**Kick-off memo: hotel delivery robot**

Companies that lease robots to hotels want one that takes meals and parcels to guests' rooms when few staff are on duty. We'll build a delivery robot with two compartments that finds its way, rides lifts and charges itself. Plan on 2,000 a year.

**Load.** 15 kg, all of it in either compartment. One must take 280 x 360 x 280 mm (width, depth, height), the other 280 x 360 x 200 mm. Each opens itself within 5 s, pushes a hand with no more than 150 N, and stays locked without power. Half a litre spilled inside stays inside, and a drink spilled on top does no harm.

**Building.** It passes a 550 mm gap with 50 mm to spare each side, turns on the spot within a 700 mm circle and stands no higher than 1,100 mm. It climbs 10 degree ramps and crosses 15 mm steps and 40 mm lift gaps. Floors are carpet, tile and wood, all indoors.

**Duty.** 1.2 m/s, 8 hours on a charge, recharged within 6 hours. Our existing dock has two sprung bars on its centre line, 96 and 123 mm above the floor, and gives 5 A.

**Safety.** An emergency stop to ISO 13850. Guests lean on things: it should stand a sideways push at its top edge of a fifth of its weight. One person must be able to push a dead robot away.

**Service.** Two people lift it into a van, so 65 kg at most. A technician changes the battery on site in 15 minutes with hand tools.

**Cost.** €2,800 to build, with tooling spread over five years.

**Means.** Our works does machining, welding, sheet and tube work, and electronics assembly. Regular suppliers cast, forge, stamp, mould, thermoform, extrude, print, cut foam and wind springs.

## Design

## What the building asks of the base

I budget 53 kg, but the pieces add up to about 58 kg, so I size for 58 kg empty and 73 kg loaded. The worst steady drive case is the ramp: 73 x 9.81 x sin 10° = 124 N.

To turn within 700 mm, the driven axle must sit near mid-length. At the rear castors it would give a circle of about 870 mm. In the middle, with corners of R95 in front and R65 behind, the circle is 592 mm. The body is 420 mm wide, which leaves 65 mm each side in the gap.

Two 165 mm hub motors drive it. Each needs 124 x 0.0825 / 2 = 5.1 N m on the ramp and is rated for 6 N m, with 15 N m peak. At 174 rpm they give 1.5 m/s.

Four castors carry the corners. At the foot of a ramp a rigid axle would hang about 14 mm in the air, so the drive wheels are sprung, with 17 mm of droop and 15 mm of bump.

| Wheel guide | Result |
|---|---|
| Swing arm | About 100 mm fits between the castors. On the ramp the motor's reaction changes the wheel load by 5.1 / 0.1 = 51 N, and one way of travel loses that from a 95 N preload |
| Slider on two upright rods | Drive torque doesn't change the wheel load. Chosen |

Each slider runs on two 12 mm rods in long ball bushes. At peak torque the tyre pushes 15 / 0.0825 = 182 N at the floor, 100 mm below the bushes' middle, which puts 9.1 N m on each bush. Over some 40 mm of ball track that is 230 N, and about 300 N with the push itself and the wheel's overhang, against 657 N rated. The rod bends at no more than about 9,100 / 170 = 54 MPa. Two springs of 2 N/mm, compressed 23.8 mm, press each wheel down. More preload would lift the uphill castors on the ramp.

## Steps against stance

A 63 mm castor meets a 15 mm step badly: the push is 1.6 times its load. A 100 mm castor cuts that to 1.0, but sweeps about 80 mm instead of 54 mm, so it must stand 26 mm further in, and stance is already short. I keep the small castors and put a skid with 18 degree ramps between each pair. Its sole is 8 mm above the floor, so it lifts the body 7 mm and leaves the castor 8 mm to climb, at 0.9 times its load.

## Two compartments, one pair of rails

| Doors | Why or why not |
|---|---|
| Hinged | A leaf over 320 mm wide swings out at the guest |
| Roller shutters | Every slat joint collects food and can't be wiped |
| Sliding, nested | Smooth faces, nothing swings out. Chosen |

The upper door slides down 327 mm outside the lower one, and the lower rises 255 mm inside the upper. Both use the same two rails, so only one opens at a time, which suits one guest at a time. The upper door has four carriages, the lower two. A ramp on the lower door's top eases leaning bags back as it rises. Its tip lies 20 mm below the upper sill, level with the upper door's edge when that is open, so that loads don't catch on it.

A solenoid lock on a free-running drive would add a part that can stick. A worm gear motor should hold the door by itself, powered or not. It turns a shaft with a toothed belt at each side, so the door can't skew. Current limiting holds it to 0.47 N m, or 0.47 / 0.01146 = 41 N at the belts; I estimate 25 to 30 N to lift the lower door. The upper one is heavier and shuts upward; its lift is still to be worked out. The drives hang in the 77 mm between the compartments and under the lower one.

The doors face the rear and the dock contacts the front, so a docked robot can still be loaded.

## Seeing under the body

One lidar in a 38 mm slot sees about 260 degrees. A second would close the blind sector behind; I left it out to save cost. Infrared sensors round the skirt cover only the near floor there, and the robot backs off its dock that way, so their range must set its reversing speed, or the second lidar comes back. Six 20 mm risers carry the whole body over the slot, behind a V-shaped wall.

## Pieces and how 2,000 a year makes them

Seventeen moulded parts at a guessed €20,000 a tool come to €34 a robot over 10,000 robots. Thermoformed shells would need trimming and bonded-on bosses every time. Sheet parts stay laser-cut and bent, because the cost aim doesn't bear stamping dies as well.

| Pieces | Material | Process and what it asks |
|---|---|---|
| Skirts, band, panels, cap, doors | PC-ABS | Moulded; 3 mm walls, draft, cored bosses |
| Compartment liners | HIPS | Moulded; they narrow inward from 320 to 311 mm |
| Lamp lenses | Opal PC | Moulded |
| Belt clamps, skids | Acetal | Moulded |
| Door linings, sills | ABS sheet | Die-cut, flat |
| Bottom plate, deck, body floor | S235, 5 and 3 mm | Laser-cut; deck and floor bent |
| Shelves, top plate, battery cradle | DC01, 2 mm | Laser-cut, bent; press nuts |
| Upper door carriers | S355, 2 mm | Laser-cut, bent |
| Front and rear posts | 6063-T6 | Extruded, drilled |
| Sliders | 6061-T6 | Milled; both bush seats reamed in one set-up |
| Chassis posts, risers | 6061-T6 | Turned from drawn bar |
| Guide rods | Hardened shaft steel | Ends turned, flats milled |
| Charge contacts | Brass, nickel-plated | Sawn flat bar |

Motors, castors, rails, belts, bushes, battery, computers, sensors and switches are bought.

## Power, stop and cables

The 25.6 V, 20 Ah battery holds 512 Wh. The stop button makes the driver brake at 1.5 m/s²; 1 to 1.5 s later relays cut wheels and doors and short the motor windings, with no software between. The main switch lifts that short, so a dead robot rolls.

The body's cables climb through grommets behind the lidar. From the body floor, cables rise at the front corners, away from the door belts. Motor leads hang in loops for the wheel travel.

## Building and opening it

The base is wired while open; then come deck, battery, front skirt, body floor, frame with tensioned belts, liners, doors, side panels, cap and rear skirt. The battery draws out rearward after four screws in the rear skirt and four in its gate. Two screws free the cap, whose leads have slack to lift it 250 mm.

## Check against the brief

| Target | Verdict |
|---|---|
| 15 kg in either compartment | With the upper one loaded, the front posts bring about 135 N (half the load and some 60 N of body) to the lower shelf's front edge: 135 N x 76 mm / 213 mm³ = 48 MPa over the full width; DC01 may yield from 140 MPa. The posts load the edge near its ends, and steps jolt it, so the peak there has to be worked out. Liner sag to be tested |
| Compartment sizes | Width and depth met: at least 311 x 409 mm. Height is 285 and 205 mm over the sills. The ceilings fall 4 mm over the depth of a 360 mm load, which leaves 281 and 201 mm to lift it in: 1 mm to spare, which moulding tolerance can use up, so the sills or liners must give more |
| Gap, turning circle, height | Met: 65 mm a side, 592 mm, 995 mm |
| 65 kg | Met by estimate: 58 kg, over my 53 kg budget; brakes, side support, strips, second button and door release must stay within the 7 kg left. Grips for two people are still to be found |
| 1.2 m/s | Met: 1.5 m/s |
| 8 hours | 512 / 55 W = 9.3 h without brakes. 8 h allows 64 W, so holding them free may take 9 W on average; the mean draw is to be tested. Aged to 80%, the battery gives only 7.4 h, so it must be larger or replaced sooner |
| Recharge, dock | Contacts met, at 96 and 123 mm. 20 Ah / 5 A = 4 h with the computers off, but about 5.7 h if they draw 1.5 A meanwhile, plus taper: to be tested; past 6 h, the computers must sleep on the dock |
| 10 degree ramp | Torque not shown: 5.1 of 6 N m before rolling drag, and 5.6 N m at the 65 kg limit; carpet may add about 1 N m, which draws on the peak for the length of the ramp, so the motors' heating needs a sum. It needs friction of about 0.5, so a dry ramp. To be tested |
| 15 mm step | Missed from rest: about 160 to 180 N needed, 160 N of grip. It needs a run-up of about 0.3 m/s, so when a step holds the robot, the drive program must back off 60 mm and come on at 0.3² / (2 x 0.06) = 0.75 m/s²; to be tested with full load |
| 40 mm gap | Needs about 0.2 m/s; to be tested. How the robot calls a lift isn't settled |
| Door time | Met: 327 / 96 mm/s = 3.4 s |
| Door force | 41 N plus the door's weight; motor spread and the moving door's blow to be tested |
| Locked without power | Not shown: the worm locks at rest, but jolts can make it creep, and the upper door's weight pulls it open. To be tested; if it creeps, the drive needs a catch |
| Sideways push | Missed: 569 N x 137 / 970 = 80 N at most, 14% of its weight, and only 67 N with the castors trailing inward. Even 450 mm of width would give only 16%. Before release it needs support more than 0.2 x 970 = 194 mm out on each side; its fit, its way over 15 mm steps and the lean before it bears have to be worked out |
| Spills | A 10 mm sill would hold only 0.09 litre on a 10 degree ramp. The sills are 30 mm high and lap the liner by 3 mm at their ends: 30 x 160 / 2 x 319 mm, less the round corners, is about 0.75 litre there, with room for the surge of driving off, and they hold about 3.6 litres on the level; the screen's hollow drains to the rear. To be tested |
| Emergency stop | Missed: a stopped robot creeps on a ramp, and the left side has no button. Down a 10 degree ramp, braking asks 73 x 1.5 + 124 = 234 N of 160 N grip, so there it must brake at no more than (160 - 124) / 73 = 0.49 m/s² and drive slower. A door can run on 96 x 1.5 = 144 mm until its relay drops; it must be cut at once. PL c for the circuit remains to be shown. The stop on the level is to be tested |
| Pushing it dead | Wheels free, but once they have brakes only while the release is held; force on carpet to be tested |
| Battery in 15 minutes | To be tested |
| €2,800 | Not costed; parts and labour must be priced before release. One lidar, undriven castors and sheet parts without dies serve it |

Weak spots: there is no friction brake, so a stopped robot creeps on a ramp, and one switched off rolls away. Each hub motor needs a spring-applied brake of at least 6 N m (at the 65 kg limit, plus load, the ramp takes 5.6 N m), freed by power to drive, or by hand while the person who pushes a dead robot holds a release. Only 4 mm is free between hub and slider, so its room has to be found. The only stop button is on the right; the left needs one too. There the cap's hook sits where a second recess would go, so the button's place, and its contacts in series with the first, have to be worked out. There is no contact bumper: strips at both ends must trip the stop, and as that takes 0.48 m from 1.2 m/s, the speed near people has to be tested. The strips' place among sensors, lamps and charge contacts, and their circuit, have to be worked out. A dead robot's door opens only after cap and side panels come off, even with a hand caught in it, so the doors need a manual release.

The model below has no side support, brakes, second button, strips or door release yet. These five, the test of the run-up and the other open points above hold up its release.

design.py (build123d, millimetres) builds the pieces and their assembly, and ends with product, the parts list, where each made piece names the folder of its shop programs. Its other words: bodies: what moves as one, the first standing still; joins: how the copies of a body hold; joints: a tree, each at 0 in the pose drawn; stops: copies that meet at the end of a range; couples: gears, screws, belts and cables; rolls: how it runs on the floor; springs: their two ends; order: each copy with the way it comes from, and how far; show: about six seconds of the product at work; along: threaded on before the wire is fixed; carries: the load of its use; yearly: how many are made in a year; spec: the ratings, loads, sizes and flows of such a product; drives: what moves each axis; tools: tool points with their payload; harnesses: wires and cables with their ends, holds and runs, cut to length. Part 1 of 4:

FILE: design.py
"""Hotel delivery robot with two compartments. The front, with the lamps, is -y; the origin is on the floor under the drive axle."""
import functools
import itertools
import math
from collections import namedtuple

from build123d import *


# ---- Skin
HALF_W, HALF_D = 210, 245
FRONT_R, REAR_R = 95, 65  # upright corners
WALL = 3
SEAM = 0.5
DRAFT = math.tan(math.radians(0.6))
SKIRT_Z, SLOT_Z, BAND_Z, BODY_Z, CAP_Z, RIM_Z = 28, 188, 226, 266, 930, 970
SHOULDER_R = 6  # both lips of the lidar slot
SEAM_TOP_Y, SEAM_FOOT_Y = 45, 110  # slanted joint between the skirts
NECK_X, NECK_Y, NECK_Z = 33, -110, 185.5  # nose and lower edge of the V behind the lidar
NOTCH_Z, NOTCH_FOOT, NOTCH_TOP, NOTCH_TILT = 154, 42, 62, 45  # camera notch of the skirt
LAMP_Z0, LAMP_Z1, LAMP_X0, LAMP_X1, LAMP_Y0, LAMP_Y1 = 150, 178, 74, 90, -170, -154
LENS_PULL = 44  # the lenses leave their mould along the corner's diagonal
LENS_T, LENS_SEAT, LENS_LEDGE, LENS_PLAY = 2, 1.5, 3, 0.2
SHIELD = [(15, 20), (15, 84), (24, 84), (89, 183)]  # half of the V-shaped field round the contacts
SHIELD_DEEP = 1
CONTACT_W, CONTACT_H, CONTACT_T, CONTACT_PITCH = 32, 12, 8, 20
CONTACT_ZS, CONTACT_Y = (96, 123), -248
FOOT_W, FOOT_H = 16, 22  # faces of the foot sensors
FOOT_X, FOOT_ANGLES, FOOT_YS, REAR_FOOT_ANGLE = 47, (15, 54), (-125, -20), 45
REAR_FOOT_X = 80
SKIRT_LIFT = FOOT_H + 2  # lifted so far within the lidar slot, and with the rear skirt off, the front skirt draws off forward
SONAR_Z, SONAR_PITCH, SONAR_ANGLE, SONAR_D, SLEEVE_D = 246, 28, 22, 14, 17
EAR_T = 3  # flanges of the sonars and the speaker
BAR_X0, BAR_X1 = 106, 116  # noses of the front posts
CREASE_Z, CREASE_DEEP, BROW_Z, BROW_TILT = 873, 22, 939, 18  # the front panel sinks to the crease and leans out again
LINTEL_Z = 940  # the cap's rim is cut away to here over the doors
LENS_XS, LENS_D = (-28, 3, 28), 9  # openings of a depth camera
BASE_EYE_Z, HEAD_EYE_Z = 164, 932
HUMP_FOOT = (150, -180, 168, 45, 974)  # half width, front, rear, corner radius, height
HUMP_TOP = (124, -62, 134, 18, 990)
HUMP_TILT = 2.5
SCREEN_Y, SCREEN_Z, SCREEN_TILT = 50, 976, 7  # middle of its seat
SCREEN_W, SCREEN_D, SCREEN_T = 222, 144, 6
WELL_W, WELL_D, WELL_Z = 228, 152, 960  # opening in the cap, underside of the screen tray
DRAIN_TUBE, DRAIN_FALL, BEAD, MEMBRANE_T = (6, 4, 122), 5, 3, 0.3  # from the screen's hollow out through the cap's rear; sealant round the tray; over the microphones
POWER_Y, POWER_Z = 184, 972.5
BUTTON_HOLE, KEY_W, KEY_R = 16.2, 1.7, 9.8  # 16 mm panel hole and its keyway, IEC 60947-5-1
VENT_X, VENT_Z0, VENT_Z1, VENT_Y = 165, 191, 219, 233  # recess under the doors
SERVICE_Y, SERVICE_Z, SERVICE_X, SERVICE_RIM, SERVICE_W, SERVICE_H = -30, 939, 180, 205, 130, 50  # the stop button ends 1 inside the skin, where no door frame meets it
SERVICE_PITCH = 112  # screws in that recess, which hold the cap
CAP_BOSS_Z, CAP_TILT = 959, 5.5  # seat of the cap's bracket and hook; how far it swings up on the hook
HOOK_X, HOOK_W, TONGUE_W, TONGUE_REACH = -196, 72, 40, 5  # inner face of the hook, and the top plate's tongue in its slot

# ---- Compartments and doors
BAY_W, BAY_D, BAY_R = 320, 409, 15
LOWER_FLOOR, LOWER_H, UPPER_FLOOR, UPPER_H = 290, 235, 602, 315
LINER_WALL = 2.8
FACE_Y = 202  # face of the liners' flanges
SLOT_X0, SLOT_X1 = 182, 189  # slots for the door carriers
LINER_SEAM_Z = 570
DOOR_FOOT, UPPER_DOOR_Z, DOOR_TOP, DOOR_GAP = 276, 603, 929, 2
CUSHION_T, EDGE_T = 6, 10  # foam that both doors come down on, and foam on the upper door's top
SILL_H, SILL_LAP, SILL_END, SILL_T = 30, 8, 3, 2  # lip across each compartment's mouth; it laps the liner below and at its ends, where the door glides pass it
LINING_W, LINING_T, LINING_RIBS = 316, 1.5, (-150, -50, 50, 150)  # flush inner skin of each door
UPPER_TRAVEL, LOWER_TRAVEL = UPPER_DOOR_Z - DOOR_FOOT, 255  # each door clears the whole height of its compartment
LOWER_DOOR_X, LOWER_DOOR_Y, LOWER_DOOR_TOP, LOWER_DOOR_R, LOWER_DOOR_EDGE = 181, 220, 582, 8, 4.5
UPPER_SEAT_Y, LOWER_SEAT_Y = 227, 209  # where the doors lie on their carriers

# ---- Chassis
WHEEL_D, WHEEL_W, WHEEL_X = 165, 45, 165
AXLE_Z = WHEEL_D / 2
AXLE_D, AXLE_FLATS, AXLE_END = 16, 13, 90
PLATE_T, PLATE_INSET = 5, 4.5
PLATE_TOP = SKIRT_Z + PLATE_T
DECK_Z, DECK_T, DECK_X, DECK_REAR = 177, 3, 198, 215
DECK_TOP = DECK_Z + DECK_T
POST_D, RISER_D, ROD_D = 16, 20, 12
POST_L = DECK_Z - PLATE_TOP
ROD_X, ROD_Y = 112, 38
ROD_SEAT, SPIGOT_D, SPIGOT_L = 8, 7.95, 2.5  # reamed holes in bottom plate and deck, and the rods' ends in them
ROD_L, ROD_FLATS, ROD_FLATS_L, ROD_CHAMFER, WASHER_T = POST_L + 2 * SPIGOT_L, 10, 12, 0.3, 1.6
SLIDER_W, SLIDER_L, SLIDER_Z, SLIDER_H, AXLE_CAP_T = 36, 108, 79, 43, 10
BUSH_D, BUSH_L, BUSH_END, BUSH_GROOVE, BUSH_ROOT = 21, 57, 5.5, 1.3, 20  # linear ball bush LM12LUU
CIRCLIP_T, RING_T = 1.2, 2.5
BUSH_Z = SLIDER_Z + SLIDER_H + BUSH_GROOVE + BUSH_END - BUSH_L
SPRING_D, SPRING_WIRE, SPRING_COILS, SPRING_FREE = 20, 1.9, 11, 69.5  # 2 N/mm, sorted into sets of four that give 190 to 198 N as fitted: more lifts the uphill castors on 10 degrees
SPRING_Z = BUSH_Z + BUSH_L + RING_T
DROOP, BUMP = 17, 15  # the foot and the crest of a 10 degree ramp each take 14
BUFFER_H = DECK_Z - SLIDER_Z - SLIDER_H - BUMP
FRONT_CASTOR_X, CASTOR_FRONT, REAR_CASTOR_X, CASTOR_REAR = 137, -160, 144, 171  # as far out as they can swivel inside the foot sensors
CASTOR_H, CASTOR_D, CASTOR_TRAIL, CASTOR_HOLES = 85, 63, 22, 48
CASTOR_ROOM, BRACKET_T, BRACKET_FOOT = 56, 3, 21
SKID_Z, SKID_W, SKID_L, SKID_FLAT, SKID_SLOPE, SKID_PITCH, SKID_SEAT, SKID_WELL = 8, 24, 112, 20, 18, 56, 3.5, (17.5, 9.6)  # a skid lifts each end 7 up a 15 mm step before its castors meet it
BATTERY_W, BATTERY_L, BATTERY_H, BATTERY_VOLTS = 120, 190, 122, 25.6
CRADLE_X, CRADLE_Z, CRADLE_Y0, CRADLE_Y1 = 63, 48, 23, 221  # outer faces
SHEET = 2  # cradle, shelves and brackets
TRAY_Z, TRAY_T, TRAY_X, TRAY_Y0, TRAY_Y1 = CASTOR_H + BRACKET_T, 3, FRONT_CASTOR_X - 33, -221, -62
INSULATOR_T, CONTACT_PILLAR, CONTACT_STUD, CONTACT_NUT, WAVE_T = 4, 15, 12, 2.4, 0.5
PILLAR_H, BOARD_T, BOARD_CORNER = 12, 1.6, 3
DRIVER_W, DRIVER_Y0, DRIVER_Y1, DRIVER_H = 86, -210, -80, 32
LIDAR_Y, LIDAR_W, LIDAR_H = -150, 60, 41
COMPUTER_W, COMPUTER_Y0, COMPUTER_Y1, COMPUTER_H = 150, 70, 185, 36
FAN_X, FAN_Z = 101, 204  # the computer slides out beside the fan
MAIN_Y, MAIN_D, MAIN_DEEP, MAIN_PIVOT, MAIN_THROW = 218, 12, 30, 6.5, 24  # main switch, behind the recess under the doors
LAMP_ANGLE, LAMP_TAB = 32, (140, -186)  # the deck's tabs behind the lenses
CAMERA_W, CAMERA_H, CAMERA_T, CAMERA_BACK = 80, 20, 20, 25  # back: behind the skin
TRUNK_Y, TRUNK_HOLE = -35, 40
MAIN_WAY = (-128, 131)  # where the main switch's leads pass the deck
DROP_H, DROP_LENS = 15, 6  # sensors that look down through the bottom plate

# ---- Body frame and door drives
FLOOR_Z, FLOOR_T, FLOOR_PLAY = BAND_Z + WALL, 3, 0.3  # play: on each side, inside the lower shelf
FLOOR_TOP, RISER_L = FLOOR_Z + FLOOR_T, FLOOR_Z - DECK_TOP
FRAME_X, FRAME_FRONT, FRAME_REAR = 166, -216, FACE_Y - WALL  # outer faces of the shelves' flanges
SHELF_ZS = (LOWER_FLOOR - 3, UPPER_FLOOR - 3)  # top faces
SHELF_DEEP, SHELF_SIDE = 48, (-140, 141)
TOP_Z, TOP_FLANGE_Z = 923, 956  # top plate: its top face, and the edge of its rear flange
POST_T, POST_Y0, POST_Y1, POST_LEG, POST_Z0, POST_Z1 = 5, 97, 197, 30, 238, 962  # rear posts
POST_FACE = FRAME_X + POST_T
RAIL_Y, RAIL_Z, RAIL_L, RAIL_PITCH, RAIL_HOLES = 172, 602, 670, 25, 27  # miniature rail 12
CARRIER_X = POST_FACE + 13
UPPER_CARRIAGE_Z, FOOT_CARRIAGE_Z, LOWER_CARRIAGE_Z, UPPER_ARM, LOWER_ARM = 910, 652, 287, 32, 30  # the upper door has a carriage at each corner
CARRIAGE_L, CARRIAGE_BLOCK, CARRIAGE_PITCH = 34.7, 21.7, 15
SHAFT_Y, SHAFT_DROP, SHAFT_D, SHAFT_X0, SHAFT_X1, SHAFT_WAY = 116, 29, 8, 44, 205, 12
BEARING_T, BEARING_Y, BEARING_ZS, TAKE_UP = 5, 135, (245.5, 261), 1  # each lower belt is tensioned by 60 N on its shaft's end while the bearing plate is screwed tight
SHAFT_ZS = tuple(z - SHAFT_DROP for z in SHELF_ZS)
IDLER_Z, UPPER_CLAMP_Z, LOWER_CLAMP_Z = 951, 924, 288
BELT_PITCH, BELT_W, PULLEY_TEETH = 3, 9, 24  # HTD 3M
PULLEY_R = BELT_PITCH * PULLEY_TEETH / (2 * math.pi)
PULLEY_W, PULLEY_HUB = 12.6, 7.4
LOWER_BELT_X, UPPER_BELT_X = 178.5, 191.5
CLAMP_L, CLAMP_W, CLAMP_T, CLAMP_DEEP, CLAMP_HOLES = 22, 23, 12, 10.2, (6, 7)
GEARBOX_T, SHAFT_BUSH, IDLER_HOLE, SWITCH_D, SWITCH_TAIL = 33, 10, 5 + 2 * TAKE_UP, 8, 13
SWITCH_Y, STOP_Y, STOP_D, STOP_CORE, STOP_L = 150, 191.5, 10, 8, 15
STIFFENER_X, STIFFENER_Z, STIFFENER_L = 196, 262, 674  # its ends come to bear on the screws of the lowest and the highest door stop
STIFFENER_W, STIFFENER_D, STIFFENER_WALL, STIFFENER_R, STIFFENER_TAPE = 15, 10, 1.5, 2, (11, 660, 1)
BATTERY_PAD, LINER_PAD, PAD_R, PAD_Y = (70, 90, 8), (240, 30, 6), 5, -152  # foam behind the battery and under the liners

# ---- Holes
CLEAR = {3: 3.4, 4: 4.5, 5: 5.5, 6: 6.6}
CLINCH_HOLE, STANDOFF_HOLE, MOTOR_STUD = {4: 5.4, 5: 6.4, 6: 8.7}, 4.2, 4  # for self-clinching nuts, standoffs and studs
SUNK = {3: 6.7, 5: 11.2}  # countersinks for ISO 10642
PILOT, BOSS_D = 2.3, 6.2  # for tapping screws 2.9

X, Y, Z = Vector(1, 0, 0), Vector(0, 1, 0), Vector(0, 0, 1)
SIDES = (-1, 1)
FOOTED = (Align.CENTER, Align.CENTER, Align.MIN)
HANGING = (Align.CENTER, Align.CENTER, Align.MAX)
CUT, KEEP = Mode.SUBTRACT, Mode.INTERSECT


def seat(at, out=Z, across=None):
    """A place whose z axis points along out."""
    return Location(Plane(origin=at, x_dir=across or (Y if abs(Vector(out).X) > 0.99 else X), z_dir=out))


def both(*points):
    """Each point, left and right."""
    return [(side * p[0], *p[1:]) for p in points for side in SIDES]


def grid(a, b):
    return [(i * a / 2, j * b / 2) for i in SIDES for j in SIDES]


def on_corner(side, angle, z):
    """A place on the skin of a front corner; its -y looks outward."""
    return Pos(side * (HALF_W - FRONT_R), FRONT_R - HALF_D, z) * Rot(0, 0, side * angle) * Pos(0, -FRONT_R, 0)


def on_rear_corner(side, angle, z):
    return Pos(side * (HALF_W - REAR_R), HALF_D - REAR_R, z) * Rot(0, 0, side * (180 - angle)) * Pos(0, -REAR_R, 0)


def tan(degrees):
    return math.tan(math.radians(degrees))


# ---- Places
CORNERS = [Pos(x, y, CASTOR_H) * Rot(0, 0, 90 * k) for k, (x, y) in enumerate(both((-REAR_CASTOR_X, CASTOR_REAR), (FRONT_CASTOR_X, CASTOR_FRONT)))]
CASTORS = [Pos(c.position) for c in CORNERS]
SKIDS = [Pos(0, y, SKIRT_Z) for y in (CASTOR_FRONT, CASTOR_REAR)]
HANDS = [Rot(0, 0, 180), Rot(0, 0, 0)]  # left and right suspension
WHEELS = [hand * seat((WHEEL_X, 0, AXLE_Z), X) for hand in HANDS]
POSTS = both((75, -220), (182, -95), (188, 105))
RODS = [(side * ROD_X, y) for side in SIDES for y in (-ROD_Y, ROD_Y)]
RISERS = both((55, -55), (140, 60), (140, 185))
FEET = [p for side in SIDES for p in (Pos(side * FOOT_X, -HALF_D, SKIRT_Z), *(on_corner(side, a, SKIRT_Z) for a in FOOT_ANGLES), *(Pos(side * HALF_W, y, SKIRT_Z) * Rot(0, 0, side * 90) for y in FOOT_YS),
                                      on_rear_corner(side, REAR_FOOT_ANGLE, SKIRT_Z), Pos(side * REAR_FOOT_X, HALF_D, SKIRT_Z) * Rot(0, 0, 180))]
DROPS = [Pos(side * x, y, PLATE_TOP) * hand for side, hand in zip(SIDES, HANDS) for x, y in ((96, -230), (20, 230))]  # ahead of and behind the castors
SONARS = [on_corner(-1, SONAR_ANGLE, SONAR_Z), Pos(0, -HALF_D, SONAR_Z), on_corner(1, SONAR_ANGLE, SONAR_Z)]
SONAR_HEADS = [s * seat((x, 0, 0), -Y) for s in SONARS for x in (-SONAR_PITCH / 2, SONAR_PITCH / 2)]
BASE_EYE = Pos(0, -HALF_D + (BASE_EYE_Z - NOTCH_Z) * tan(NOTCH_TILT), BASE_EYE_Z) * Rot(90 - NOTCH_TILT, 0, 0)
HEAD_EYE = Pos(0, CREASE_DEEP - HALF_D - (HEAD_EYE_Z - CREASE_Z) * tan(BROW_TILT), HEAD_EYE_Z) * Rot(90 + BROW_TILT, 0, 0)
BASE_EYES = [BASE_EYE * Pos(x, 0, 0) for x in LENS_XS]
CAMERAS = [eye * Pos(0, 0, -CAMERA_BACK) for eye in (BASE_EYE, HEAD_EYE)]
LAMP_TABS = [Pos(side * LAMP_TAB[0], LAMP_TAB[1], 0) * Rot(0, 0, side * LAMP_ANGLE) for side in SIDES]
SCREEN = Pos(0, SCREEN_Y, SCREEN_Z) * Rot(-SCREEN_TILT, 0, 0)
DRAIN = Pos(60, SCREEN_Y + WELL_D / 2 - 2.3, 970.3) * Rot(-90 - DRAIN_FALL, 0, 0)  # at the lowest edge of the hollow
DRAIN_INLET, DRAIN_OUTLET = DRAIN * Pos(0, 0, 3), DRAIN * Pos(0, 0, DRAIN_TUBE[2])
SPEAKER = Pos(85, -135, FLOOR_TOP)
MICROPHONES = Pos(0, POWER_Y, 960)
HEAD_BOARD = Pos(0, -80, TOP_Z - SHEET + PILLAR_H)
DRIVES = [Pos(0, SHAFT_Y, z) for z in SHAFT_ZS]
MAIN_SWITCH = seat((-FAN_X, MAIN_Y, (VENT_Z0 + VENT_Z1) / 2), Y)
MAIN_LEVER = MAIN_SWITCH * Pos(0, 0, MAIN_PIVOT) * Rot(MAIN_THROW / 2, 0, 0)  # up is on
GROMMETS = [Pos(0, TRUNK_Y, DECK_Z), Pos(0, TRUNK_Y, FLOOR_Z), Pos(*MAIN_WAY, DECK_Z)]
BEARING_PLATES = [Pos(side * (FRAME_X - SHEET - BEARING_T / 2), SHAFT_Y, SHAFT_ZS[0]) for side in SIDES]
CAP_POSTS = both((135, -188), (100, 180))
PANEL_TAB_X, PANEL_TAB_YS, PANEL_RIB_YS, PANEL_STRUT_YS = 192, (-125, 70), (-100, -10, 80), (-80, 50)
STIFFENERS = [Pos(side * STIFFENER_X, FRAME_REAR - STIFFENER_TAPE[2] - STIFFENER_D / 2, STIFFENER_Z) for side in SIDES]
DOOR_STOPS = ((STOP_Y, LOWER_CARRIAGE_Z - (LOWER_ARM + STOP_D) / 2), (SWITCH_Y, LOWER_CARRIAGE_Z + LOWER_TRAVEL + (LOWER_ARM + STOP_D) / 2), (STOP_Y, UPPER_CARRIAGE_Z + (UPPER_ARM + STOP_D) / 2))
SWITCH_ZS = (275, 551, 573, 931)  # on the left post: lower shut, lower open, upper open, upper shut

# ---- Circuit boards: size, holes, places, and each socket's kind and nets from pin 1 on
Board = namedtuple("Board", "length width holes places headers")
LINK = ("XH", "+12V GND HOLD DRIVE_ON BATTERY_SENSE STOP_SENSE DOCK_SENSE CHARGE_ON")
TRUNK = ("Micro-Fit", "+24V_DOOR STOP_OUT BUTTON +12V GND STOP_BACK BRAKE_OFF GND")
FEED, CAN, SENSOR_BUS, LAMP_FEED = ("Micro-Fit", "+12V GND"), ("XH", "CAN_H CAN_L GND"), ("PH", "+5V_BUS GND RS485_A RS485_B"), ("PH", "+12V LAMP_RETURN")
BRAKE_FEED = ("PH", "BRAKE_OFF GND")
DOOR_LIMITS = ("LOWER_SHUT", "LOWER_OPEN", "UPPER_OPEN", "UPPER_SHUT")


def fused(socket, branch):
    """The same socket, with its 12 V on a fuse of its own."""
    return socket[0], socket[1].replace("+12V", f"+12V_{branch}")


POWER_BOARD = Board(88, 130, grid(78, 120), [Pos(-46, -135, TRAY_Z + PILLAR_H)],
                    {"J1": ("XT60-M", "GND BATTERY"), "J2": ("XT60-F", "GND +24V_DRIVE"), "J3": ("VH", "DOCK GND"), "J4": fused(FEED, "COMPUTER"), "J5": fused(LINK, "CONTROL"), "J6": fused(TRUNK, "BODY"),
                     "J7": BRAKE_FEED})
CONTROL_BOARD = Board(80, 110, grid(70, 100), [Pos(46, -135, TRAY_Z + PILLAR_H)],
                      {"J1": LINK, "J2": ("PH", "CAN_H CAN_L GND WHEELS_RUN"), "J3": ("PH", "SERIAL_OUT SERIAL_IN GND"), "J4": CAN, "J5": SENSOR_BUS, "J6": SENSOR_BUS,
                       "J7": fused(LAMP_FEED, "LAMP"), "J8": fused(LAMP_FEED, "LAMP"), "J10": CAN})
BRAKE_ROW = -9  # middle of the brake board's relays; its rectifiers lie behind them, under the battery
BRAKE_BOARD = Board(116, 64, [(x, BRAKE_ROW + y) for x, y in grid(108, 38)], [Pos(0, 4, SKIRT_Z + PILLAR_H)],
                    {**{ref: ("Mega-Fit", " ".join(f"{hand}_{net}" for net in ("U", "V", "W", "U_DRIVE", "V", "W_DRIVE"))) for ref, hand in (("J1", "left"), ("J2", "right"))}, "J3": BRAKE_FEED,
                     "J4": ("VH", "left_PLUS left_MINUS right_MINUS right_PLUS")})
DOOR_BOARD = Board(100, 90, grid(90, 80), [Pos(-70, -135, FLOOR_Z + PILLAR_H)],
                   {"J1": TRUNK, "J2": CAN, "J3": FEED, **{ref: ("PH", f"{door}_M1 {door}_M2 GND +5V {door}_A {door}_B") for ref, door in (("J4", "LOWER"), ("J5", "UPPER"))},
                    "J6": ("PH", " ".join(f"+12V_SWITCH GND {limit}" for limit in DOOR_LIMITS)), "J7": ("PH", "STOP_OUT STOP_BACK BRAKE_OUT BRAKE_BACK STOP_OUT BUTTON STOP_OUT RELEASE"), "J8": SENSOR_BUS})
LAMP_BOARD = Board(104, 24, [(-46, 0), (46, 0)], [tab * seat((0, DECK_T - PILLAR_H, 163), -Y) for tab in LAMP_TABS], {"J1": ("PH side", "+12V GND")})

# ---- Screwed joints: kind of screw, and the seats of the heads
Screws = namedtuple("Screws", "kind seats")


def screws(kind, points, out=Z, within=(Location(),)):
    return Screws(kind, [place * seat(p, out) for place in within for p in points])


def outward(kind, points):
    """Screws that go in from the left and from the right."""
    return Screws(kind, [seat((side * x, y, z), X * side) for side in SIDES for x, y, z in points])


def board_screws(board):
    return screws("ISO7380 M3x6", [(*h, BOARD_T) for h in board.holes], Z, board.places)


FOOT_HOLE = CASTOR_ROOM + BRACKET_T + BRACKET_FOOT - 8
RUN_Y = SHAFT_Y + PULLEY_R  # the belts' rear run
LOWER_CLAMPS = [seat((side * CARRIER_X, RUN_Y, LOWER_CLAMP_Z), -X * side, Z * side) for side in SIDES]
UPPER_CLAMPS = [seat((side * (CARRIER_X + SHEET), RUN_Y, UPPER_CLAMP_Z), X * side, -Z * side) for side in SIDES]
TERMINALS = [seat(p, Y) for p in both(*[(CONTACT_PITCH / 2, TRAY_Y0, z) for z in CONTACT_ZS])]  # where the contacts' studs leave the insulator
RINGS = [TERMINALS[k] * Pos(0, 0, CONTACT_NUT) for k in (2, 1)]  # plus and minus, each clamped between two brass nuts
FIX = {
    "castor": screws("ISO7380 M6x10", [(*p, -2) for p in grid(CASTOR_HOLES, CASTOR_HOLES)], -Z, CASTORS),
    "bracket": screws("ISO7380 M5x8", [(*p, PLATE_TOP + BRACKET_T - CASTOR_H) for a in (-34, 18) for p in ((a, -FOOT_HOLE), (-FOOT_HOLE, a))], Z, CORNERS),
    "post foot": screws("ISO7380 M6x16", [(*p, SKIRT_Z) for p in POSTS], -Z),
    "post head": screws("ISO7380 M6x12", [(*p, DECK_TOP) for p in POSTS]),
    "rod foot": screws("ISO7380 M6x16", [(*p, SKIRT_Z - WASHER_T) for p in RODS], -Z),
    "rod head": screws("ISO7380 M6x12", [(*p, DECK_TOP + WASHER_T) for p in RODS]),
    "axle": screws("ISO4762 M6x25", [(ROD_X + x, y, AXLE_Z - AXLE_FLATS / 2 - AXLE_CAP_T) for x, y in grid(18, 28)], -Z, HANDS),
    "foot": screws("ISO7380 M3x8", [(12, 10.5, PLATE_T + 3)], Z, FEET),
    "drop": screws("ISO7380 M3x8", [(12, 0, 3)], Z, DROPS),
    "driver": screws("ISO7380 M4x8", both((30, DRIVER_Y0 - 6, PLATE_TOP + 3), (30, DRIVER_Y1 + 6, PLATE_TOP + 3))),
    "skid": screws("ISO7380 M4x8", [(0, k * SKID_PITCH / 2, -SKID_SEAT) for k in SIDES], -Z, SKIDS),
    "tray": screws("ISO7380 M4x8", both(*[(TRAY_X - 8, CASTOR_FRONT + y, TRAY_Z + TRAY_T) for y in (0, 41)])),
    "insulator": screws("ISO7380 M4x10", both((32, TRAY_Y0 - INSULATOR_T, 102), (32, TRAY_Y0 - INSULATOR_T, 122)), -Y),
    "contact": screws("ISO10642 M3x12", both(*[(CONTACT_PITCH / 2, CONTACT_Y, z) for z in CONTACT_ZS]), -Y),
    "power board": board_screws(POWER_BOARD),
    "control board": board_screws(CONTROL_BOARD),
    "door board": board_screws(DOOR_BOARD),
    "brake board": board_screws(BRAKE_BOARD),
    "lamp board": board_screws(LAMP_BOARD),
    "riser foot": screws("ISO7380 M6x12", [(*p, DECK_Z) for p in RISERS], -Z),
    "riser head": screws("ISO7380 M6x12", [(*p, FLOOR_TOP) for p in RISERS]),
    "cradle": screws("ISO7380 M5x8", both(*[(CRADLE_X + 24, y, DECK_Z - SHEET) for y in (60, 125, 190)]), -Z),
    "gate": screws("ISO7380 M4x8", both((CRADLE_X + 13, CRADLE_Y1 + SHEET, 70), (CRADLE_X + 13, CRADLE_Y1 + SHEET, 150)), Y),
    "lidar": screws("ISO7380 M3x8", [(x, LIDAR_Y + y, DECK_Z) for x, y in grid(42, 36)], -Z),
    "base camera": screws("ISO7380 M3x8", both((22, 0, -DECK_T)), -Z, CAMERAS[:1]),
    "head camera": screws("ISO7380 M3x6", both((22, 0, -SHEET)), -Z, CAMERAS[1:]),
    "computer": screws("ISO7380 M4x8", both((COMPUTER_W / 2 - 20, COMPUTER_Y0 - 6, DECK_TOP + 3), (COMPUTER_W / 2 - 20, COMPUTER_Y1 + 6, DECK_TOP + 3))),
    "fan": screws("ISO4762 M3x14", [(FAN_X + x, DECK_REAR + 10, FAN_Z + z) for x, z in grid(32, 32)], Y),
    "front skirt": screws("ISO7380 M4x8", both((160, -112, DECK_TOP + 2.5), (180, -50, DECK_TOP + 2.5))),  # near the lidar slot's edge, where a hexagon key reaches them with the body on
    "rear skirt": screws("ISO7380 M4x8", both((45, CRADLE_Y1 + SHEET + WALL, 70), (45, CRADLE_Y1 + SHEET + WALL, 150)), Y),
    "band": screws("ISO7380 M4x8", both((70, -205, BAND_Z), (145, -90, BAND_Z), (145, 120, BAND_Z), (70, 205, BAND_Z)), -Z),
    "sonar": screws("ISO7380 M3x6", both((17, 27, FLOOR_TOP + EAR_T - SONAR_Z)), Z, SONARS),
    "speaker": screws("ISO7380 M3x6", [(*p, EAR_T) for p in grid(63, 63)], Z, [SPEAKER]),
    "floor": outward("ISO7380 M5x8", [(FRAME_X, y, 273) for y in (-120, -25, 70)]),
    "motor": screws("ISO7380 M4x6", [(GEARBOX_T / 2 + SHEET, y - 11, z) for y, z in grid(48, 30)], X, DRIVES),
    "rear post": outward("ISO10642 M5x10", [(POST_FACE, y, z) for z in (*(z - 13 for z in SHELF_ZS), TOP_Z + 12) for y in (112, 132)]),
    "front post": screws("ISO7380 M5x8", both(*[(x, FRAME_FRONT - WALL, z - 12) for z in (*SHELF_ZS, TOP_Z) for x in (129, 144)]), -Y),
    "front panel": screws("TAPPING 2.9x9.5", both(*[(96, FRAME_FRONT, z) for z in (320, 500, 680, 920)]), Y),
    "rail": outward("ISO4762 M3x8", [(POST_FACE + 3.5, RAIL_Y, RAIL_Z + RAIL_PITCH * (k - RAIL_HOLES // 2)) for k in range(0, RAIL_HOLES, 2)]),
    "lower liner": screws("ISO7380 M4x8", both((120, FACE_Y, SHELF_ZS[0] - 10), (120, FACE_Y, SHELF_ZS[1] - 40)), Y),
    "upper liner": screws("ISO7380 M4x8", both((120, FACE_Y, SHELF_ZS[1] - 10), (120, FACE_Y, TOP_FLANGE_Z - 7.5)), Y),
    "idler": outward("ISO4762 M5x45", [(UPPER_BELT_X + PULLEY_W / 2 + 1.2, SHAFT_Y, IDLER_Z)]),
    "bearing plate": outward("ISO7380 M5x16", [(POST_FACE + 1, BEARING_Y, z) for z in BEARING_ZS]),
    "stop": outward("ISO7380 M4x20", [(POST_FACE + STOP_L, *p) for p in DOOR_STOPS]),
    "lower door": screws("TAPPING 2.9x9.5", both(*[(165, LOWER_SEAT_Y - SHEET, z) for z in (290, 420, 550)]), -Y),
    "upper door": screws("TAPPING 2.9x9.5", both(*[(168, UPPER_SEAT_Y - SHEET, z) for z in (650, 780, 910)]), -Y),
    "lower carrier": outward("ISO7380 M3x5", [(CARRIER_X + SHEET, RAIL_Y + y, LOWER_CARRIAGE_Z + z) for y, z in grid(20, CARRIAGE_PITCH)]),
    "upper carrier": outward("ISO7380 M3x5", [(CARRIER_X + SHEET, RAIL_Y + y, level + z) for level in (FOOT_CARRIAGE_Z, UPPER_CARRIAGE_Z) for y, z in grid(20, CARRIAGE_PITCH)]),
    "lower clamp": screws("TAPPING 2.9x9.5", [(k * CLAMP_HOLES[0], k * CLAMP_HOLES[1], -SHEET) for k in SIDES], -Z, LOWER_CLAMPS),
    "upper clamp": screws("ISO7380 M3x16", [(-k * CLAMP_HOLES[0], k * CLAMP_HOLES[1], CLAMP_T) for k in SIDES], Z, UPPER_CLAMPS),
    "head board": screws("ISO7380 M3x6", [(*p, BOARD_T) for p in grid(130, 80)], Z, [HEAD_BOARD]),
    "side panel": screws("ISO7380 M4x8", both(*[(PANEL_TAB_X, y, TOP_Z + WALL) for y in PANEL_TAB_YS])),
    "screen tray": screws("TAPPING 2.9x9.5", both((WELL_W / 2 + 6, SCREEN_Y - 55, WELL_Z), (WELL_W / 2 + 6, SCREEN_Y + 55, WELL_Z)), -Z),
    "microphones": screws("TAPPING 2.9x9.5", [(0, k * 24, -BOARD_T) for k in SIDES], -Z, [MICROPHONES]),
    "cap bracket": screws("TAPPING 2.9x9.5", [(SERVICE_X - 17, SERVICE_Y + k * SERVICE_PITCH / 2, CAP_BOSS_Z - SHEET) for k in SIDES], -Z),
    "cap hook": screws("TAPPING 2.9x9.5", [(HOOK_X + 13, SERVICE_Y + k * (HOOK_W / 2 - 8), CAP_BOSS_Z - SHEET) for k in SIDES], -Z),
    "cap": screws("ISO7380 M4x10", [(SERVICE_X + 2, SERVICE_Y + k * SERVICE_PITCH / 2, SERVICE_Z) for k in SIDES], X),
}
NUT_GRIP = {  # joints that end in self-clinching nuts: from the screw's head to its nut
    "castor": 2 + BRACKET_T, "tray": TRAY_T + BRACKET_T, "insulator": INSULATOR_T + TRAY_T, "cradle": SHEET + DECK_T, "computer": 3 + DECK_T, "front skirt": 2.5 + DECK_T, "gate": 2 * SHEET,
    "band": WALL + FLOOR_T, "floor": SHEET + FLOOR_PLAY + FLOOR_T, "rear post": POST_T + SHEET, "cap": 2 + 2 * SHEET,
    **dict.fromkeys(("rear skirt", "front post", "lower liner", "upper liner", "side panel"), WALL + SHEET),
}
MOTOR_STUDS = [drive * Pos(32, y, SHAFT_DROP) for drive in DRIVES for y in (-34, 19)]


def size_of(kind):
    return [float(v) for v in kind.split()[1].lstrip("M").split("x")]


# ---- Sketches and features that many pieces share
def XY(z):
    return Plane.XY.offset(z)


def YZ(x):
    return Plane.YZ.offset(x)


def XZ(y):
    """Seen from the front; its normal is -y."""
    return Plane.XZ.offset(-y)


def sketch(plane, corners):
    """A closed outline on a plane; a corner is (u, v), or (u, v, radius) if it is rounded."""
    points, bends = [Vector(c[0], c[1]) for c in corners], []
    for k, (corner, p) in enumerate(zip(corners, points)):
        if len(corner) < 3 or not corner[2]:
            bends.append([p])
            continue
        a, b = (points[k - 1] - p).normalized(), (points[(k + 1) % len(points)] - p).normalized()
        half, r = math.acos(a.dot(b)) / 2, corner[2]
        bends.append([p + a * (r / math.tan(half)), p + (a + b).normalized() * (r / math.sin(half) - r), p + b * (r / math.tan(half))])
    edges = []
    for bend, following in zip(bends, bends[1:] + bends[:1]):
        if len(bend) == 3:
            edges.append(Edge.make_three_point_arc(*bend))
        if (following[0] - bend[-1]).length > 1e-6:
            edges.append(Edge.make_line(bend[-1], following[0]))
    face = Face(Wire(edges))
    return (face if face.normal_at().Z > 0 else -face).moved(Location(plane))


def rect(u0, u1, v0, v1, r=0, grow=0):
    """Corners of a rectangle, grown all round."""
    r = r and r + grow
    return [(u0 - grow, v0 - grow, r), (u1 + grow, v0 - grow, r), (u1 + grow, v1 + grow, r), (u0 - grow, v1 + grow, r)]


def centred(length, width, r=0, grow=0, u=0, v=0):
    return rect(u - length / 2, u + length / 2, v - width / 2, v + width / 2, r, grow)


def mirrored(half):
    """The corners of the right half, and then those of the left."""
    return [*half, *[(-c[0], *c[1:]) for c in reversed(half)]]


def offset_line(line, distance):
    """The polyline that runs at a distance to the left of another."""
    points = [Vector(*p) for p in line]
    normals = [Z.cross(b - a).normalized() for a, b in zip(points, points[1:])]
    shifts = [(a + b) / (1 + a.dot(b)) for a, b in zip(normals[:1] + normals, normals + normals[-1:])]
    return [tuple(p + s * distance)[:2] for p, s in zip(points, shifts)]


def bent(plane, line, t=SHEET):
    """Section of a bent sheet that lies to the left of a polyline; the inside radius is one thickness."""
    points = [Vector(*p) for p in line]
    left = [(b - a).cross(c - b).Z > 0 for a, b, c in zip(points, points[1:], points[2:])]
    near = [(*p, r) for p, r in zip(line, [0, *(2 * t if k else t for k in left), 0])]
    far = [(*p, r) for p, r in zip(offset_line(line, t), [0, *(t if k else 2 * t for k in left), 0])]
    return sketch(plane, near + far[::-1])


def plan(z, inset=0):
    """The robot's outline from above."""
    return sketch(XY(z), mirrored([(HALF_W - inset, inset - HALF_D, FRONT_R - inset), (HALF_W - inset, HALF_D - inset, REAR_R - inset)]))


def drill(seats, d, depth, start=0):
    """Holes in the piece that is being built, from each seat inward."""
    with Locations(*[s * Pos(0, 0, -start) for s in (FIX[seats].seats if isinstance(seats, str) else seats)]):
        Cylinder(d / 2, depth, align=HANGING, mode=CUT)


def nut_holes(*joints, within=Location()):
    """Holes for the joints' self-clinching nuts, in a piece that is placed by within."""
    for joint in joints:
        drill([within.inverse() * s for s in FIX[joint].seats], CLINCH_HOLE[size_of(FIX[joint].kind)[0]], NUT_GRIP[joint])


def cones(seats, d, length, start=0, slope=0.0175, mode=Mode.ADD):
    """Drafted bosses, or cored holes, that begin at start under each seat with the diameter d."""
    with Locations(*[s * Pos(0, 0, -start) for s in (FIX[seats].seats if isinstance(seats, str) else seats)]):
        Cone(d / 2 + slope * length, d / 2, length, align=HANGING, mode=mode)


def screw_boss(place, start, length):
    """A boss for a tapping screw, cored down to the wall that it stands on."""
    cones([place], BOSS_D, length + 1.5, start)
    cones([place], PILOT, length, start, -0.009, CUT)


# ---- Skin
def lean(z):
    """How far the skirts lean in at this height."""
    return (z - SKIRT_Z) * DRAFT


def seam_y(z):
    return SEAM_FOOT_Y + (SEAM_TOP_Y - SEAM_FOOT_Y) * (z - SKIRT_Z) / (SLOT_Z - SKIRT_Z)


def neck_y(x):
    return NECK_Y + (SEAM_TOP_Y - NECK_Y) * (x - NECK_X) / (HALF_W - NECK_X)


def camera_notch(inset):
    flank = (NOTCH_TOP - NOTCH_FOOT) / (SLOT_Z - NOTCH_Z)
    with BuildPart() as notch:
        half = [(NOTCH_FOOT + (z - NOTCH_Z) * flank + inset * math.hypot(1, flank), z) for z in (NOTCH_Z - 15, SLOT_Z + 2)]
        extrude(sketch(XZ(-HALF_D - 1), mirrored(half)), -60)
        split(bisect_by=Plane(BASE_EYE).offset(-inset))
    return notch.part


@functools.cache
def skirt_body(inset, notched=True):
    foot, top = SKIRT_Z - bool(inset), SLOT_Z - inset
    with BuildPart() as body:
        loft([plan(z, inset + lean(z)) for z in (foot, top)], ruled=True)
        fillet(body.edges().group_by(Axis.Z)[-1], SHOULDER_R - inset)
        if notched:
            add(camera_notch(inset), mode=CUT)
    return body.part


def lamp_field(side, grow):
    """The lamp's outline from the front and from the side, round the corner."""
    z0, z1 = LAMP_Z0 - grow, LAMP_Z1 + grow
    with BuildPart() as field:
        extrude(sketch(XZ(-HALF_D - 5), [(side * (LAMP_X0 - 1.75 * grow), z0, 4 + grow), (side * 220, z0), (side * 220, z1), (side * (LAMP_X1 - 0.57 * grow), z1, 8 + grow)]), -110)
        extrude(sketch(YZ(-230), [(-260, z0), (LAMP_Y0 + 0.57 * grow, z0, 8 + grow), (LAMP_Y1 + 1.75 * grow, z1, 4 + grow), (-260, z1)]), 460, mode=KEEP)
    return field.part


def skirt_recesses():
    """Seats of the lenses and the V-shaped field."""
    with BuildPart() as seats:
        add([lamp_field(side, LENS_PLAY) for side in SIDES])
        add(skirt_body(LENS_SEAT, False), mode=CUT)
    with BuildPart() as shield:
        extrude(sketch(XZ(-HALF_D - 1), mirrored(SHIELD + [(SHIELD[-1][0], SLOT_Z + 1)])), -8)
        extrude(sketch(YZ(-100), [(-HALF_D + SHIELD_DEEP + lean(z), z) for z in (0, 200)] + [(0, 200), (0, 0)]), 200, mode=CUT)
    return [seats.part, shield.part]


CONTACT_WINDOWS = [centred(CONTACT_W, CONTACT_H, 0.5, 0.6, v=z) for z in CONTACT_ZS]


def foot_notches():
    with BuildPart() as notches:
        for foot in (foot for foot in FEET if foot.position.Y < 0):
            extrude(sketch(Plane(foot * seat((0, -5, 0), -Y)), mirrored([(FOOT_W / 2 + 1.7, -2), (FOOT_W / 2 + 0.4, FOOT_H + 0.4, 2.4)])), -10)
    return notches.part


def make_front_skirt(drilled=True):
    with BuildPart() as skirt:
        add(skirt_body(0))
        add(skirt_body(WALL), mode=CUT)
        extrude(sketch(YZ(-220), [(seam_y(0), 0), (260, 0), (260, 200), (seam_y(200), 200)]), 440, mode=CUT)
        extrude(sketch(XY(SLOT_Z - 8), mirrored([(NECK_X, LIDAR_Y - NECK_X, 8), (NECK_X, NECK_Y), (201.5, neck_y(201.5)), (201.5, 100)])), 10, mode=CUT)  # for lidar and neck
        cones("front skirt", 14.2, 6, -3.5, -0.0175)  # wells that stand on the deck
        cones("front skirt", 9.4, 6, -6, -0.0175, CUT)
        drill("front skirt", 5, 3)
        add(skirt_recesses(), mode=CUT)
        add([lamp_field(side, -LENS_LEDGE) for side in SIDES], mode=CUT)
        for window in CONTACT_WINDOWS:
            extrude(sketch(XZ(-HALF_D), window), -6, mode=CUT)
        add(foot_notches(), mode=CUT)
        if drilled:
            drill(BASE_EYES, LENS_D, WALL)
    return skirt.part


def make_lamp_lens(side):
    with BuildPart() as lens:
        add(lamp_field(side, 0))
        add(skirt_body(LENS_SEAT - LENS_T, False), mode=KEEP)
        add(skirt_body(LENS_SEAT, False), mode=CUT)
        wedge = [(-1, LAMP_Z0), (49, LAMP_Z0 + 50 * DRAFT), (49, LAMP_Z1 - 50 * DRAFT), (-1, LAMP_Z1)]
        extrude(sketch(Plane(on_corner(side, LENS_PULL, 0) * Location(YZ(0))), wedge), 120, both=True, mode=KEEP)
    return lens.part


def make_left_lamp_lens():
    return make_lamp_lens(-1)


def make_right_lamp_lens():
    return make_lamp_lens(1)


def rear_skirt_body(inset):
    """Its sides narrow toward the rear, as it is drawn off its core that way."""
    with BuildPart() as body:
        rims = [(z, inset + lean(z)) for z in (SKIRT_Z - inset, BAND_Z - SEAM + inset)]
        loft([sketch(XY(z), mirrored([(HALF_W - i + 60 * DRAFT, 20), (HALF_W - i - (HALF_D - 80) * DRAFT, HALF_D - i, REAR_R - i)])) for z, i in rims], ruled=True)
        loft([sketch(XZ(y), rect(-VENT_X, VENT_X, VENT_Z0, VENT_Z1, 10, inset - (HALF_D - y) * 0.1)) for y in (VENT_Y - inset, HALF_D)], ruled=True, mode=CUT)
    return body.part


def make_rear_skirt():
    with BuildPart() as skirt:
        add(rear_skirt_body(0))
        add(rear_skirt_body(WALL), mode=CUT)
        extrude(sketch(YZ(-220), [(seam_y(0) + 1, 0), (0, 0), (0, 240), (seam_y(240) + 1, 240)]), 440, mode=CUT)
        cones("rear skirt", 16, 19.5, -16.5, -0.0175)  # screw wells
        cones("rear skirt", 11, 20, -20, -0.0175, CUT)
        drill("rear skirt", 5, WALL)
        with BuildSketch(XZ(VENT_Y)):  # vents
            with Locations((20, (VENT_Z0 + VENT_Z1) / 2)):
                with GridLocations(10, 1, 21, 1):
                    SlotOverall(18, 4, rotation=90)
        extrude(amount=WALL, mode=CUT)
        drill([MAIN_SWITCH], MAIN_D + 2, WALL, MAIN_Y - VENT_Y)
        for foot in (foot for foot in FEET if foot.position.Y > 0):  # notches that slide over the foot sensors
            xs = [(foot * Pos(u, v + PLATE_INSET / 2, 0)).position.X for u, v in grid(FOOT_W, PLATE_INSET)]
            extrude(sketch(XZ(HALF_D + 1), rect(min(xs), max(xs), SKIRT_Z - 5, SKIRT_Z + FOOT_H, 1, 0.5)), 35, mode=CUT)
    return skirt.part


def band_body(inset):
    with BuildPart() as body:
        loft([plan(z, inset + (BODY_Z - z) * tan(2)) for z in (BAND_Z + inset, BODY_Z + bool(inset))], ruled=True)
        fillet(body.edges().group_by(Axis.Z)[0], SHOULDER_R - inset)
    return body.part


def neck_section(z, t):
    line = mirrored([(-199, neck_y(199) + 4), (1 - NECK_X, NECK_Y + 3)])
    ends = [(line[0][0] - t / 2, line[0][1] + t / 2), *line[1:-1], (line[-1][0] + t / 2, line[-1][1] + t / 2)]
    return sketch(XY(z), offset_line(ends, t / 2) + offset_line(ends, -t / 2)[::-1])


def make_sensor_band(drilled=True):
    with BuildPart() as band:
        add(band_body(0))
        add(band_body(WALL), mode=CUT)
        loft([neck_section(NECK_Z, 1.8), neck_section(BAND_Z, WALL)], ruled=True)
        extrude(sketch(XZ(NECK_Y), mirrored([(9, NECK_Z), (8, NECK_Z + 12, 3)])), -8, mode=CUT)  # for the lidar's cable
        for x, y in both(*[(198, y) for y in PANEL_RIB_YS]):  # kerbs behind the side panels' toes
            loft([sketch(XY(z), centred(t, 18 + t, u=x, v=y)) for z, t in ((FLOOR_Z, 2.4), (BODY_Z - 1, 1.6))], ruled=True)
        drill("riser head", RISER_D + 3, 10)
        drill([Pos(0, TRUNK_Y, FLOOR_Z)], TRUNK_HOLE + 12, WALL)
        drill("band", 5, WALL)
        drill(FIX["sonar"].seats + FIX["speaker"].seats, 5, 0.8, EAR_T + FLOOR_T)  # room under the screws' tips
        for side in SIDES:  # to the computer's plugs and front screws
            extrude(sketch(XY(BAND_Z), centred(84, 50, 8, u=side * 60, v=COMPUTER_Y0 - 24)), WALL, mode=CUT)
        with BuildSketch(XY(BAND_Z)):  # speaker grille
            with Locations((SPEAKER.position.X, SPEAKER.position.Y)):
                with GridLocations(8, 1, 7, 1):
                    SlotOverall(46, 4.5, rotation=90)
        extrude(amount=WALL, mode=CUT)
        if drilled:
            drill(SONAR_HEADS, SLEEVE_D, 10)
    return band.part


SERVICE_MOUTH = centred(SERVICE_W + 2, SERVICE_H - 2, 6, u=SERVICE_Y, v=SERVICE_Z)

def make_side_panel(side, drilled=True):
    z0, z1 = BODY_Z + SEAM, CAP_Z - SEAM
    with BuildPart() as panel:
        extrude(plan(z0), z1 - z0)
        inner = HALF_W - WALL
        extrude(plan(z0, WALL) & sketch(XY(z0), [(0, -260), (side * 220, -260), (side * 220, FRAME_REAR - 0.3), (0, FRAME_REAR + 2)]), z1 - z0, mode=CUT)
        kept = [(BAR_X1 + SEAM, -260), (220, -260), (220, FACE_Y - 0.4), (SLOT_X1, FACE_Y), (SLOT_X1, 100), (BAR_X1 + SEAM, -200)]
        extrude(sketch(XY(z0), [(side * x, y) for x, y in kept]), z1 - z0, mode=KEEP)
        for y in PANEL_RIB_YS:  # ribs, whose toes stand in the band
            loft([sketch(YZ(side * x), rect(y - 0.9, y + 0.9, BODY_Z - 6, TOP_Z - 12, grow=g)) for x, g in ((inner - 0.5, 0), (inner - 7.5, -0.15))], ruled=True)
            extrude(sketch(YZ(side * (inner - 0.5)), rect(y - 0.9, y + 0.9, z0, TOP_Z - 12)), side)
        y = POST_Y0 + POST_T / 2  # a rib that bears on the rear post's leg
        loft([sketch(YZ(side * x), rect(y - 0.9, y + 0.9, z0 + 2, z1 - 2, grow=g)) for x, g in ((inner + 0.5, 0), (FRAME_X + POST_LEG + 0.3, -0.15))], ruled=True)
        if side > 0:
            extrude(sketch(YZ(inner), SERVICE_MOUTH), WALL, mode=CUT)
        for y in PANEL_TAB_YS:  # tabs that lie on the top plate
            tab = [(inner + 1, y - 14, 0), (184, y - 11, 4), (184, y + 11, 4), (inner + 1, y + 14, 0)]
            extrude(sketch(XY(TOP_Z), [(side * u, v, r) for u, v, r in tab]), WALL)
        struts, length = [seat((side * (FRAME_X + SEAM), y, z - 10), -X * side) for y in PANEL_STRUT_YS for z in SHELF_ZS], inner - FRAME_X - SEAM  # they pass a push on to the shelves
        cones(struts, 17.4, length + 1, 0, 0.009)
        cones(struts, 15, length, 0, -0.009, CUT)
        if drilled:
            drill("side panel", 5, WALL)
    return panel.part


def make_left_side_panel():
    return make_side_panel(-1)


def make_right_side_panel():
    return make_side_panel(1)


def make_panel_stiffener():
    """Steel tube in a side panel's rear corner, which keeps it off the door drive"""
    with BuildPart() as tube:
        for inset, mode in ((0, Mode.ADD), (STIFFENER_WALL, CUT)):
            extrude(sketch(XY(0), centred(STIFFENER_W, STIFFENER_D, STIFFENER_R, -inset)), STIFFENER_L, mode=mode)
    return tube.part


def make_stiffener_tape():
    """Adhesive foam, which lets panel and tube grow unlike"""
    return make_pad(*STIFFENER_TAPE)


def panel_y(z):
    """The front panel's face."""
    if z <= CREASE_Z:
        return -HALF_D + CREASE_DEEP * (z - BODY_Z) / (CREASE_Z - BODY_Z)
    return -HALF_D + CREASE_DEEP - (z - CREASE_Z) * tan(BROW_TILT)


def make_front_panel():
    face = [(panel_y(z), z) for z in (BODY_Z, CREASE_Z, BROW_Z)]
    with BuildPart() as panel:
        extrude(sketch(YZ(-BAR_X0), face + [(y + WALL, z) for y, z in reversed(face)]), 2 * BAR_X0)
        extrude(sketch(XZ(-200), mirrored([(BAR_X0 - SEAM, BODY_Z + SEAM), (BAR_X0 - SEAM, BROW_Z, 10)])), 50, mode=KEEP)
        for place in FIX["front panel"].seats:
            screw_boss(place, WALL, FRAME_FRONT - 2 * WALL - panel_y(place.position.Z))
        drill([seat((x, HEAD_EYE.position.Y - 3, HEAD_EYE_Z), -Y) for x in LENS_XS], LENS_D, 10)
    return panel.part


FRONT_POST_HOLES = {"front post": 6, "front panel": 4}


def make_front_post(side):
    """Extruded upright; its nose is the white bar beside the front panel."""
    back = FRAME_FRONT - WALL
    section = [(BAR_X0, -HALF_D, 1.5), (BAR_X1, -HALF_D, 1), (BAR_X1, -241.5), (122, -241.5, 0.5), (122, -239.5, 0.5), (BAR_X1, -239.5, 0.5), (BAR_X1, back, 1),
               (153, back, 0.5), (153, FRAME_FRONT, 0.5), (89, FRAME_FRONT, 0.5), (89, back, 0.5), (BAR_X0, back, 0.4)]
    with BuildPart() as post:
        for corners, mode in ((section, Mode.ADD), (rect(BAR_X0 + 2, BAR_X1 - 2, 2 - HALF_D, back, 1), CUT)):
            extrude(sketch(XY(BODY_Z + SEAM), [(side * c[0], *c[1:]) for c in corners]), CAP_Z - BODY_Z - 2 * SEAM, mode=mode)
        for joint, d in FRONT_POST_HOLES.items():
            drill(joint, d, WALL)
    return post.part


def make_left_front_post():
    return make_front_post(-1)


def make_right_front_post():
    return make_front_post(1)


def hump_plane(z, rise=1):
    return Plane(Pos(0, SCREEN_Y, z) * Rot(-HUMP_TILT * rise, 0, 0) * Pos(0, -SCREEN_Y, 0))


@functools.cache
def cap_body(inset):
    """Rim, shoulder, and the hump that rises from it in an S."""
    sections = []
    for k in range(7):
        part = k / 6
        rise = 0.25 * part + 0.75 * part * part * (3 - 2 * part)
        x, y0, y1, r, z = (a + (b - a) * f for a, b, f in zip(HUMP_FOOT, HUMP_TOP, [part] * 4 + [rise]))
        sections.append(sketch(hump_plane(z - inset, rise), rect(-x, x, y0, y1, r, -inset / 4)))
    with BuildPart() as body:
        loft([plan(CAP_Z - bool(inset), inset), plan(RIM_Z - inset, inset + 0.7), sections[0]], ruled=True)
        fillet(body.edges().filter_by(lambda e: abs(e.center().Z - RIM_Z + inset) < 0.01), 4 - inset)
        loft(sections)
    return body.part


def under_cap(x, y):
    """Height of the cap's ceiling."""
    return max(p.Z for p, _ in cap_body(WALL).find_intersection_points(Axis((x, y, CAP_Z), Z)))


def cap_notches():
    """For the front panel's brow, over the doors, and for the service panel."""
    with BuildPart() as notches:
        extrude(sketch(XZ(-HALF_D - 5), mirrored([(BAR_X0 + 1.5, CAP_Z - 3), (BAR_X0 + 0.2, BROW_Z + SEAM, 10)])), -10)
        extrude(sketch(YZ(0), [(FACE_Y - 3, CAP_Z - 3), (HALF_D + 5, CAP_Z - 3), (HALF_D + 5, LINTEL_Z), (LOWER_DOOR_Y + 2, LINTEL_Z, 6)]), HALF_W + 5, both=True)
        half = mirrored([(SERVICE_W / 2 + 1, CAP_Z - 3), (SERVICE_W / 2 - 1, SERVICE_Z + SERVICE_H / 2 - 1, 6)])
        extrude(sketch(YZ(HALF_W + 5), [(SERVICE_Y + c[0], *c[1:]) for c in half]), -10)
    return notches.part


DRAIN_HOLE = DRAIN_TUBE[0] + 0.1
MIC_PORTS = [MICROPHONES * Rot(0, 0, 60 * k) * seat((30, 0, 0), -Z) for k in range(6)]


def make_cap(drilled=True):
    with BuildPart() as cap:
        add(cap_body(0))
        add(cap_body(WALL), mode=CUT)
        add(cap_notches(), mode=CUT)
        extrude(sketch(XY(RIM_Z), centred(WELL_W, WELL_D, 7, v=SCREEN_Y)), 30, mode=CUT)
        for joint, start in (("screen tray", 2), ("microphones", BOARD_T), ("cap bracket", SHEET), ("cap hook", SHEET)):
            for place in FIX[joint].seats:
                x, y, z = place.position
                screw_boss(place, start, under_cap(x, y) - z - start - 0.5)
        for port in MIC_PORTS:  # sound ducts
            length = under_cap(port.position.X, port.position.Y) - port.position.Z
            cones([port], 5.6, length + 1, MEMBRANE_T)
            cones([port], 2.4, length + 5, 0, -0.009, CUT)
        for x, y in CAP_POSTS:  # they stand on the top plate
            place, length = [seat((x, y, TOP_Z), -Z)], under_cap(x, y) - TOP_Z
            cones(place, 18.4, length + 1.5, 0, 0.009)
            cones(place, 16, length, 0, -0.009, CUT)
        button = [Pos(0, POWER_Y, POWER_Z)]
        cones(button, 26, 2.2, 0.8, -0.0175)
        drill(button, 19, 3, -3)
        drill(button, BUTTON_HOLE, WALL)
        if drilled:
            drill([DRAIN_OUTLET], DRAIN_HOLE, 6)
    return cap.part


def make_cap_bracket():
    """Under the cap's right side; its two fingers come down behind the service recess"""
    x, finger = SERVICE_X - SHEET, 16
    with BuildPart() as bracket:
        extrude(sketch(XY(CAP_BOSS_Z), centred(16, SERVICE_PITCH + finger, u=x - 15, v=SERVICE_Y)), -SHEET)
        for place in FIX["cap"].seats:
            extrude(bent(XZ(place.position.Y), [(x, SERVICE_Z - 8), (x, CAP_BOSS_Z), (x - 8, CAP_BOSS_Z)]), finger / 2, both=True)
        drill("cap bracket", 4, SHEET)
        nut_holes("cap")
    return bracket.part


def make_cap_hook():
    """Under the cap's left side; its slot goes over the top plate's tongue"""
    with BuildPart() as hook:
        extrude(bent(XZ(SERVICE_Y), [(HOOK_X, TOP_Z - 9), (HOOK_X, CAP_BOSS_Z - SHEET), (HOOK_X + 20, CAP_BOSS_Z - SHEET)]), HOOK_W / 2, both=True)
        extrude(sketch(YZ(HOOK_X), centred(TONGUE_W + 2, SHEET + 2, 0.5, u=SERVICE_Y, v=TOP_Z - SHEET / 2)), -SHEET, mode=CUT)
        drill("cap hook", 4, SHEET)
    return hook.part


def well(z, grow):
    return sketch(XY(z), centred(WELL_W, WELL_D, 7, grow, v=SCREEN_Y))


def well_room(upper):
    """The screen tray's hollow above, or below, its sloping floor."""
    with BuildPart() as room:
        loft([well(WELL_Z, -2.7), well(995, -2.3)] if upper else [well(WELL_Z - 1, -2.1), well(995, -2.5)], ruled=True)
        split(bisect_by=Plane(SCREEN).offset(0 if upper else -2), keep=Keep.TOP if upper else Keep.BOTTOM)
    return room.part


def tray_outside():
    return [well(WELL_Z, -0.1), well(995, -0.5)]


def make_screen_tray(drilled=True):
    with BuildPart() as tray:
        loft(tray_outside(), ruled=True)
        split(bisect_by=hump_plane(HUMP_TOP[4] + 0.5), keep=Keep.BOTTOM)
        for place in FIX["screen tray"].seats:  # ears
            extrude(sketch(XY(WELL_Z), centred(18, 14, 3, u=place.position.X * 0.98, v=place.position.Y)), 2)
        add([well_room(True), well_room(False)], mode=CUT)
        extrude(sketch(XY(WELL_Z), centred(SCREEN_W - 28, SCREEN_D - 28, 6, v=SCREEN_Y)), 40, mode=CUT)
        drill("screen tray", CLEAR[3], 2)
        if drilled:
            drill([DRAIN_INLET], DRAIN_HOLE, 4)
    return tray.part


def make_tray_sealant():
    """Gunned into the joint between tray and cap from below, and wiped flush above"""
    with BuildPart() as sealant:
        for grow, top in ((BEAD, -WALL), (0, 0)):
            extrude(well(WELL_Z, grow), 35)
            split(bisect_by=hump_plane(HUMP_TOP[4] + top), keep=Keep.BOTTOM)
        split(bisect_by=hump_plane(HUMP_TOP[4] - WALL - BEAD))
        loft(tray_outside(), ruled=True, mode=CUT)
    return sealant.part


def make_drain_tube():
    return make_tube(*DRAIN_TUBE)


GASKET, GASKET_WINDOW, GASKET_T = centred(SCREEN_W - 2, SCREEN_D - 2, 4), centred(SCREEN_W - 22, SCREEN_D - 22, 4), 1


def make_screen_gasket():
    """Adhesive foam that bonds the screen in its tray"""
    with BuildPart() as gasket:
        extrude(sketch(XY(0), GASKET), GASKET_T)
        extrude(sketch(XY(0), GASKET_WINDOW), GASKET_T, mode=CUT)
    return gasket.part
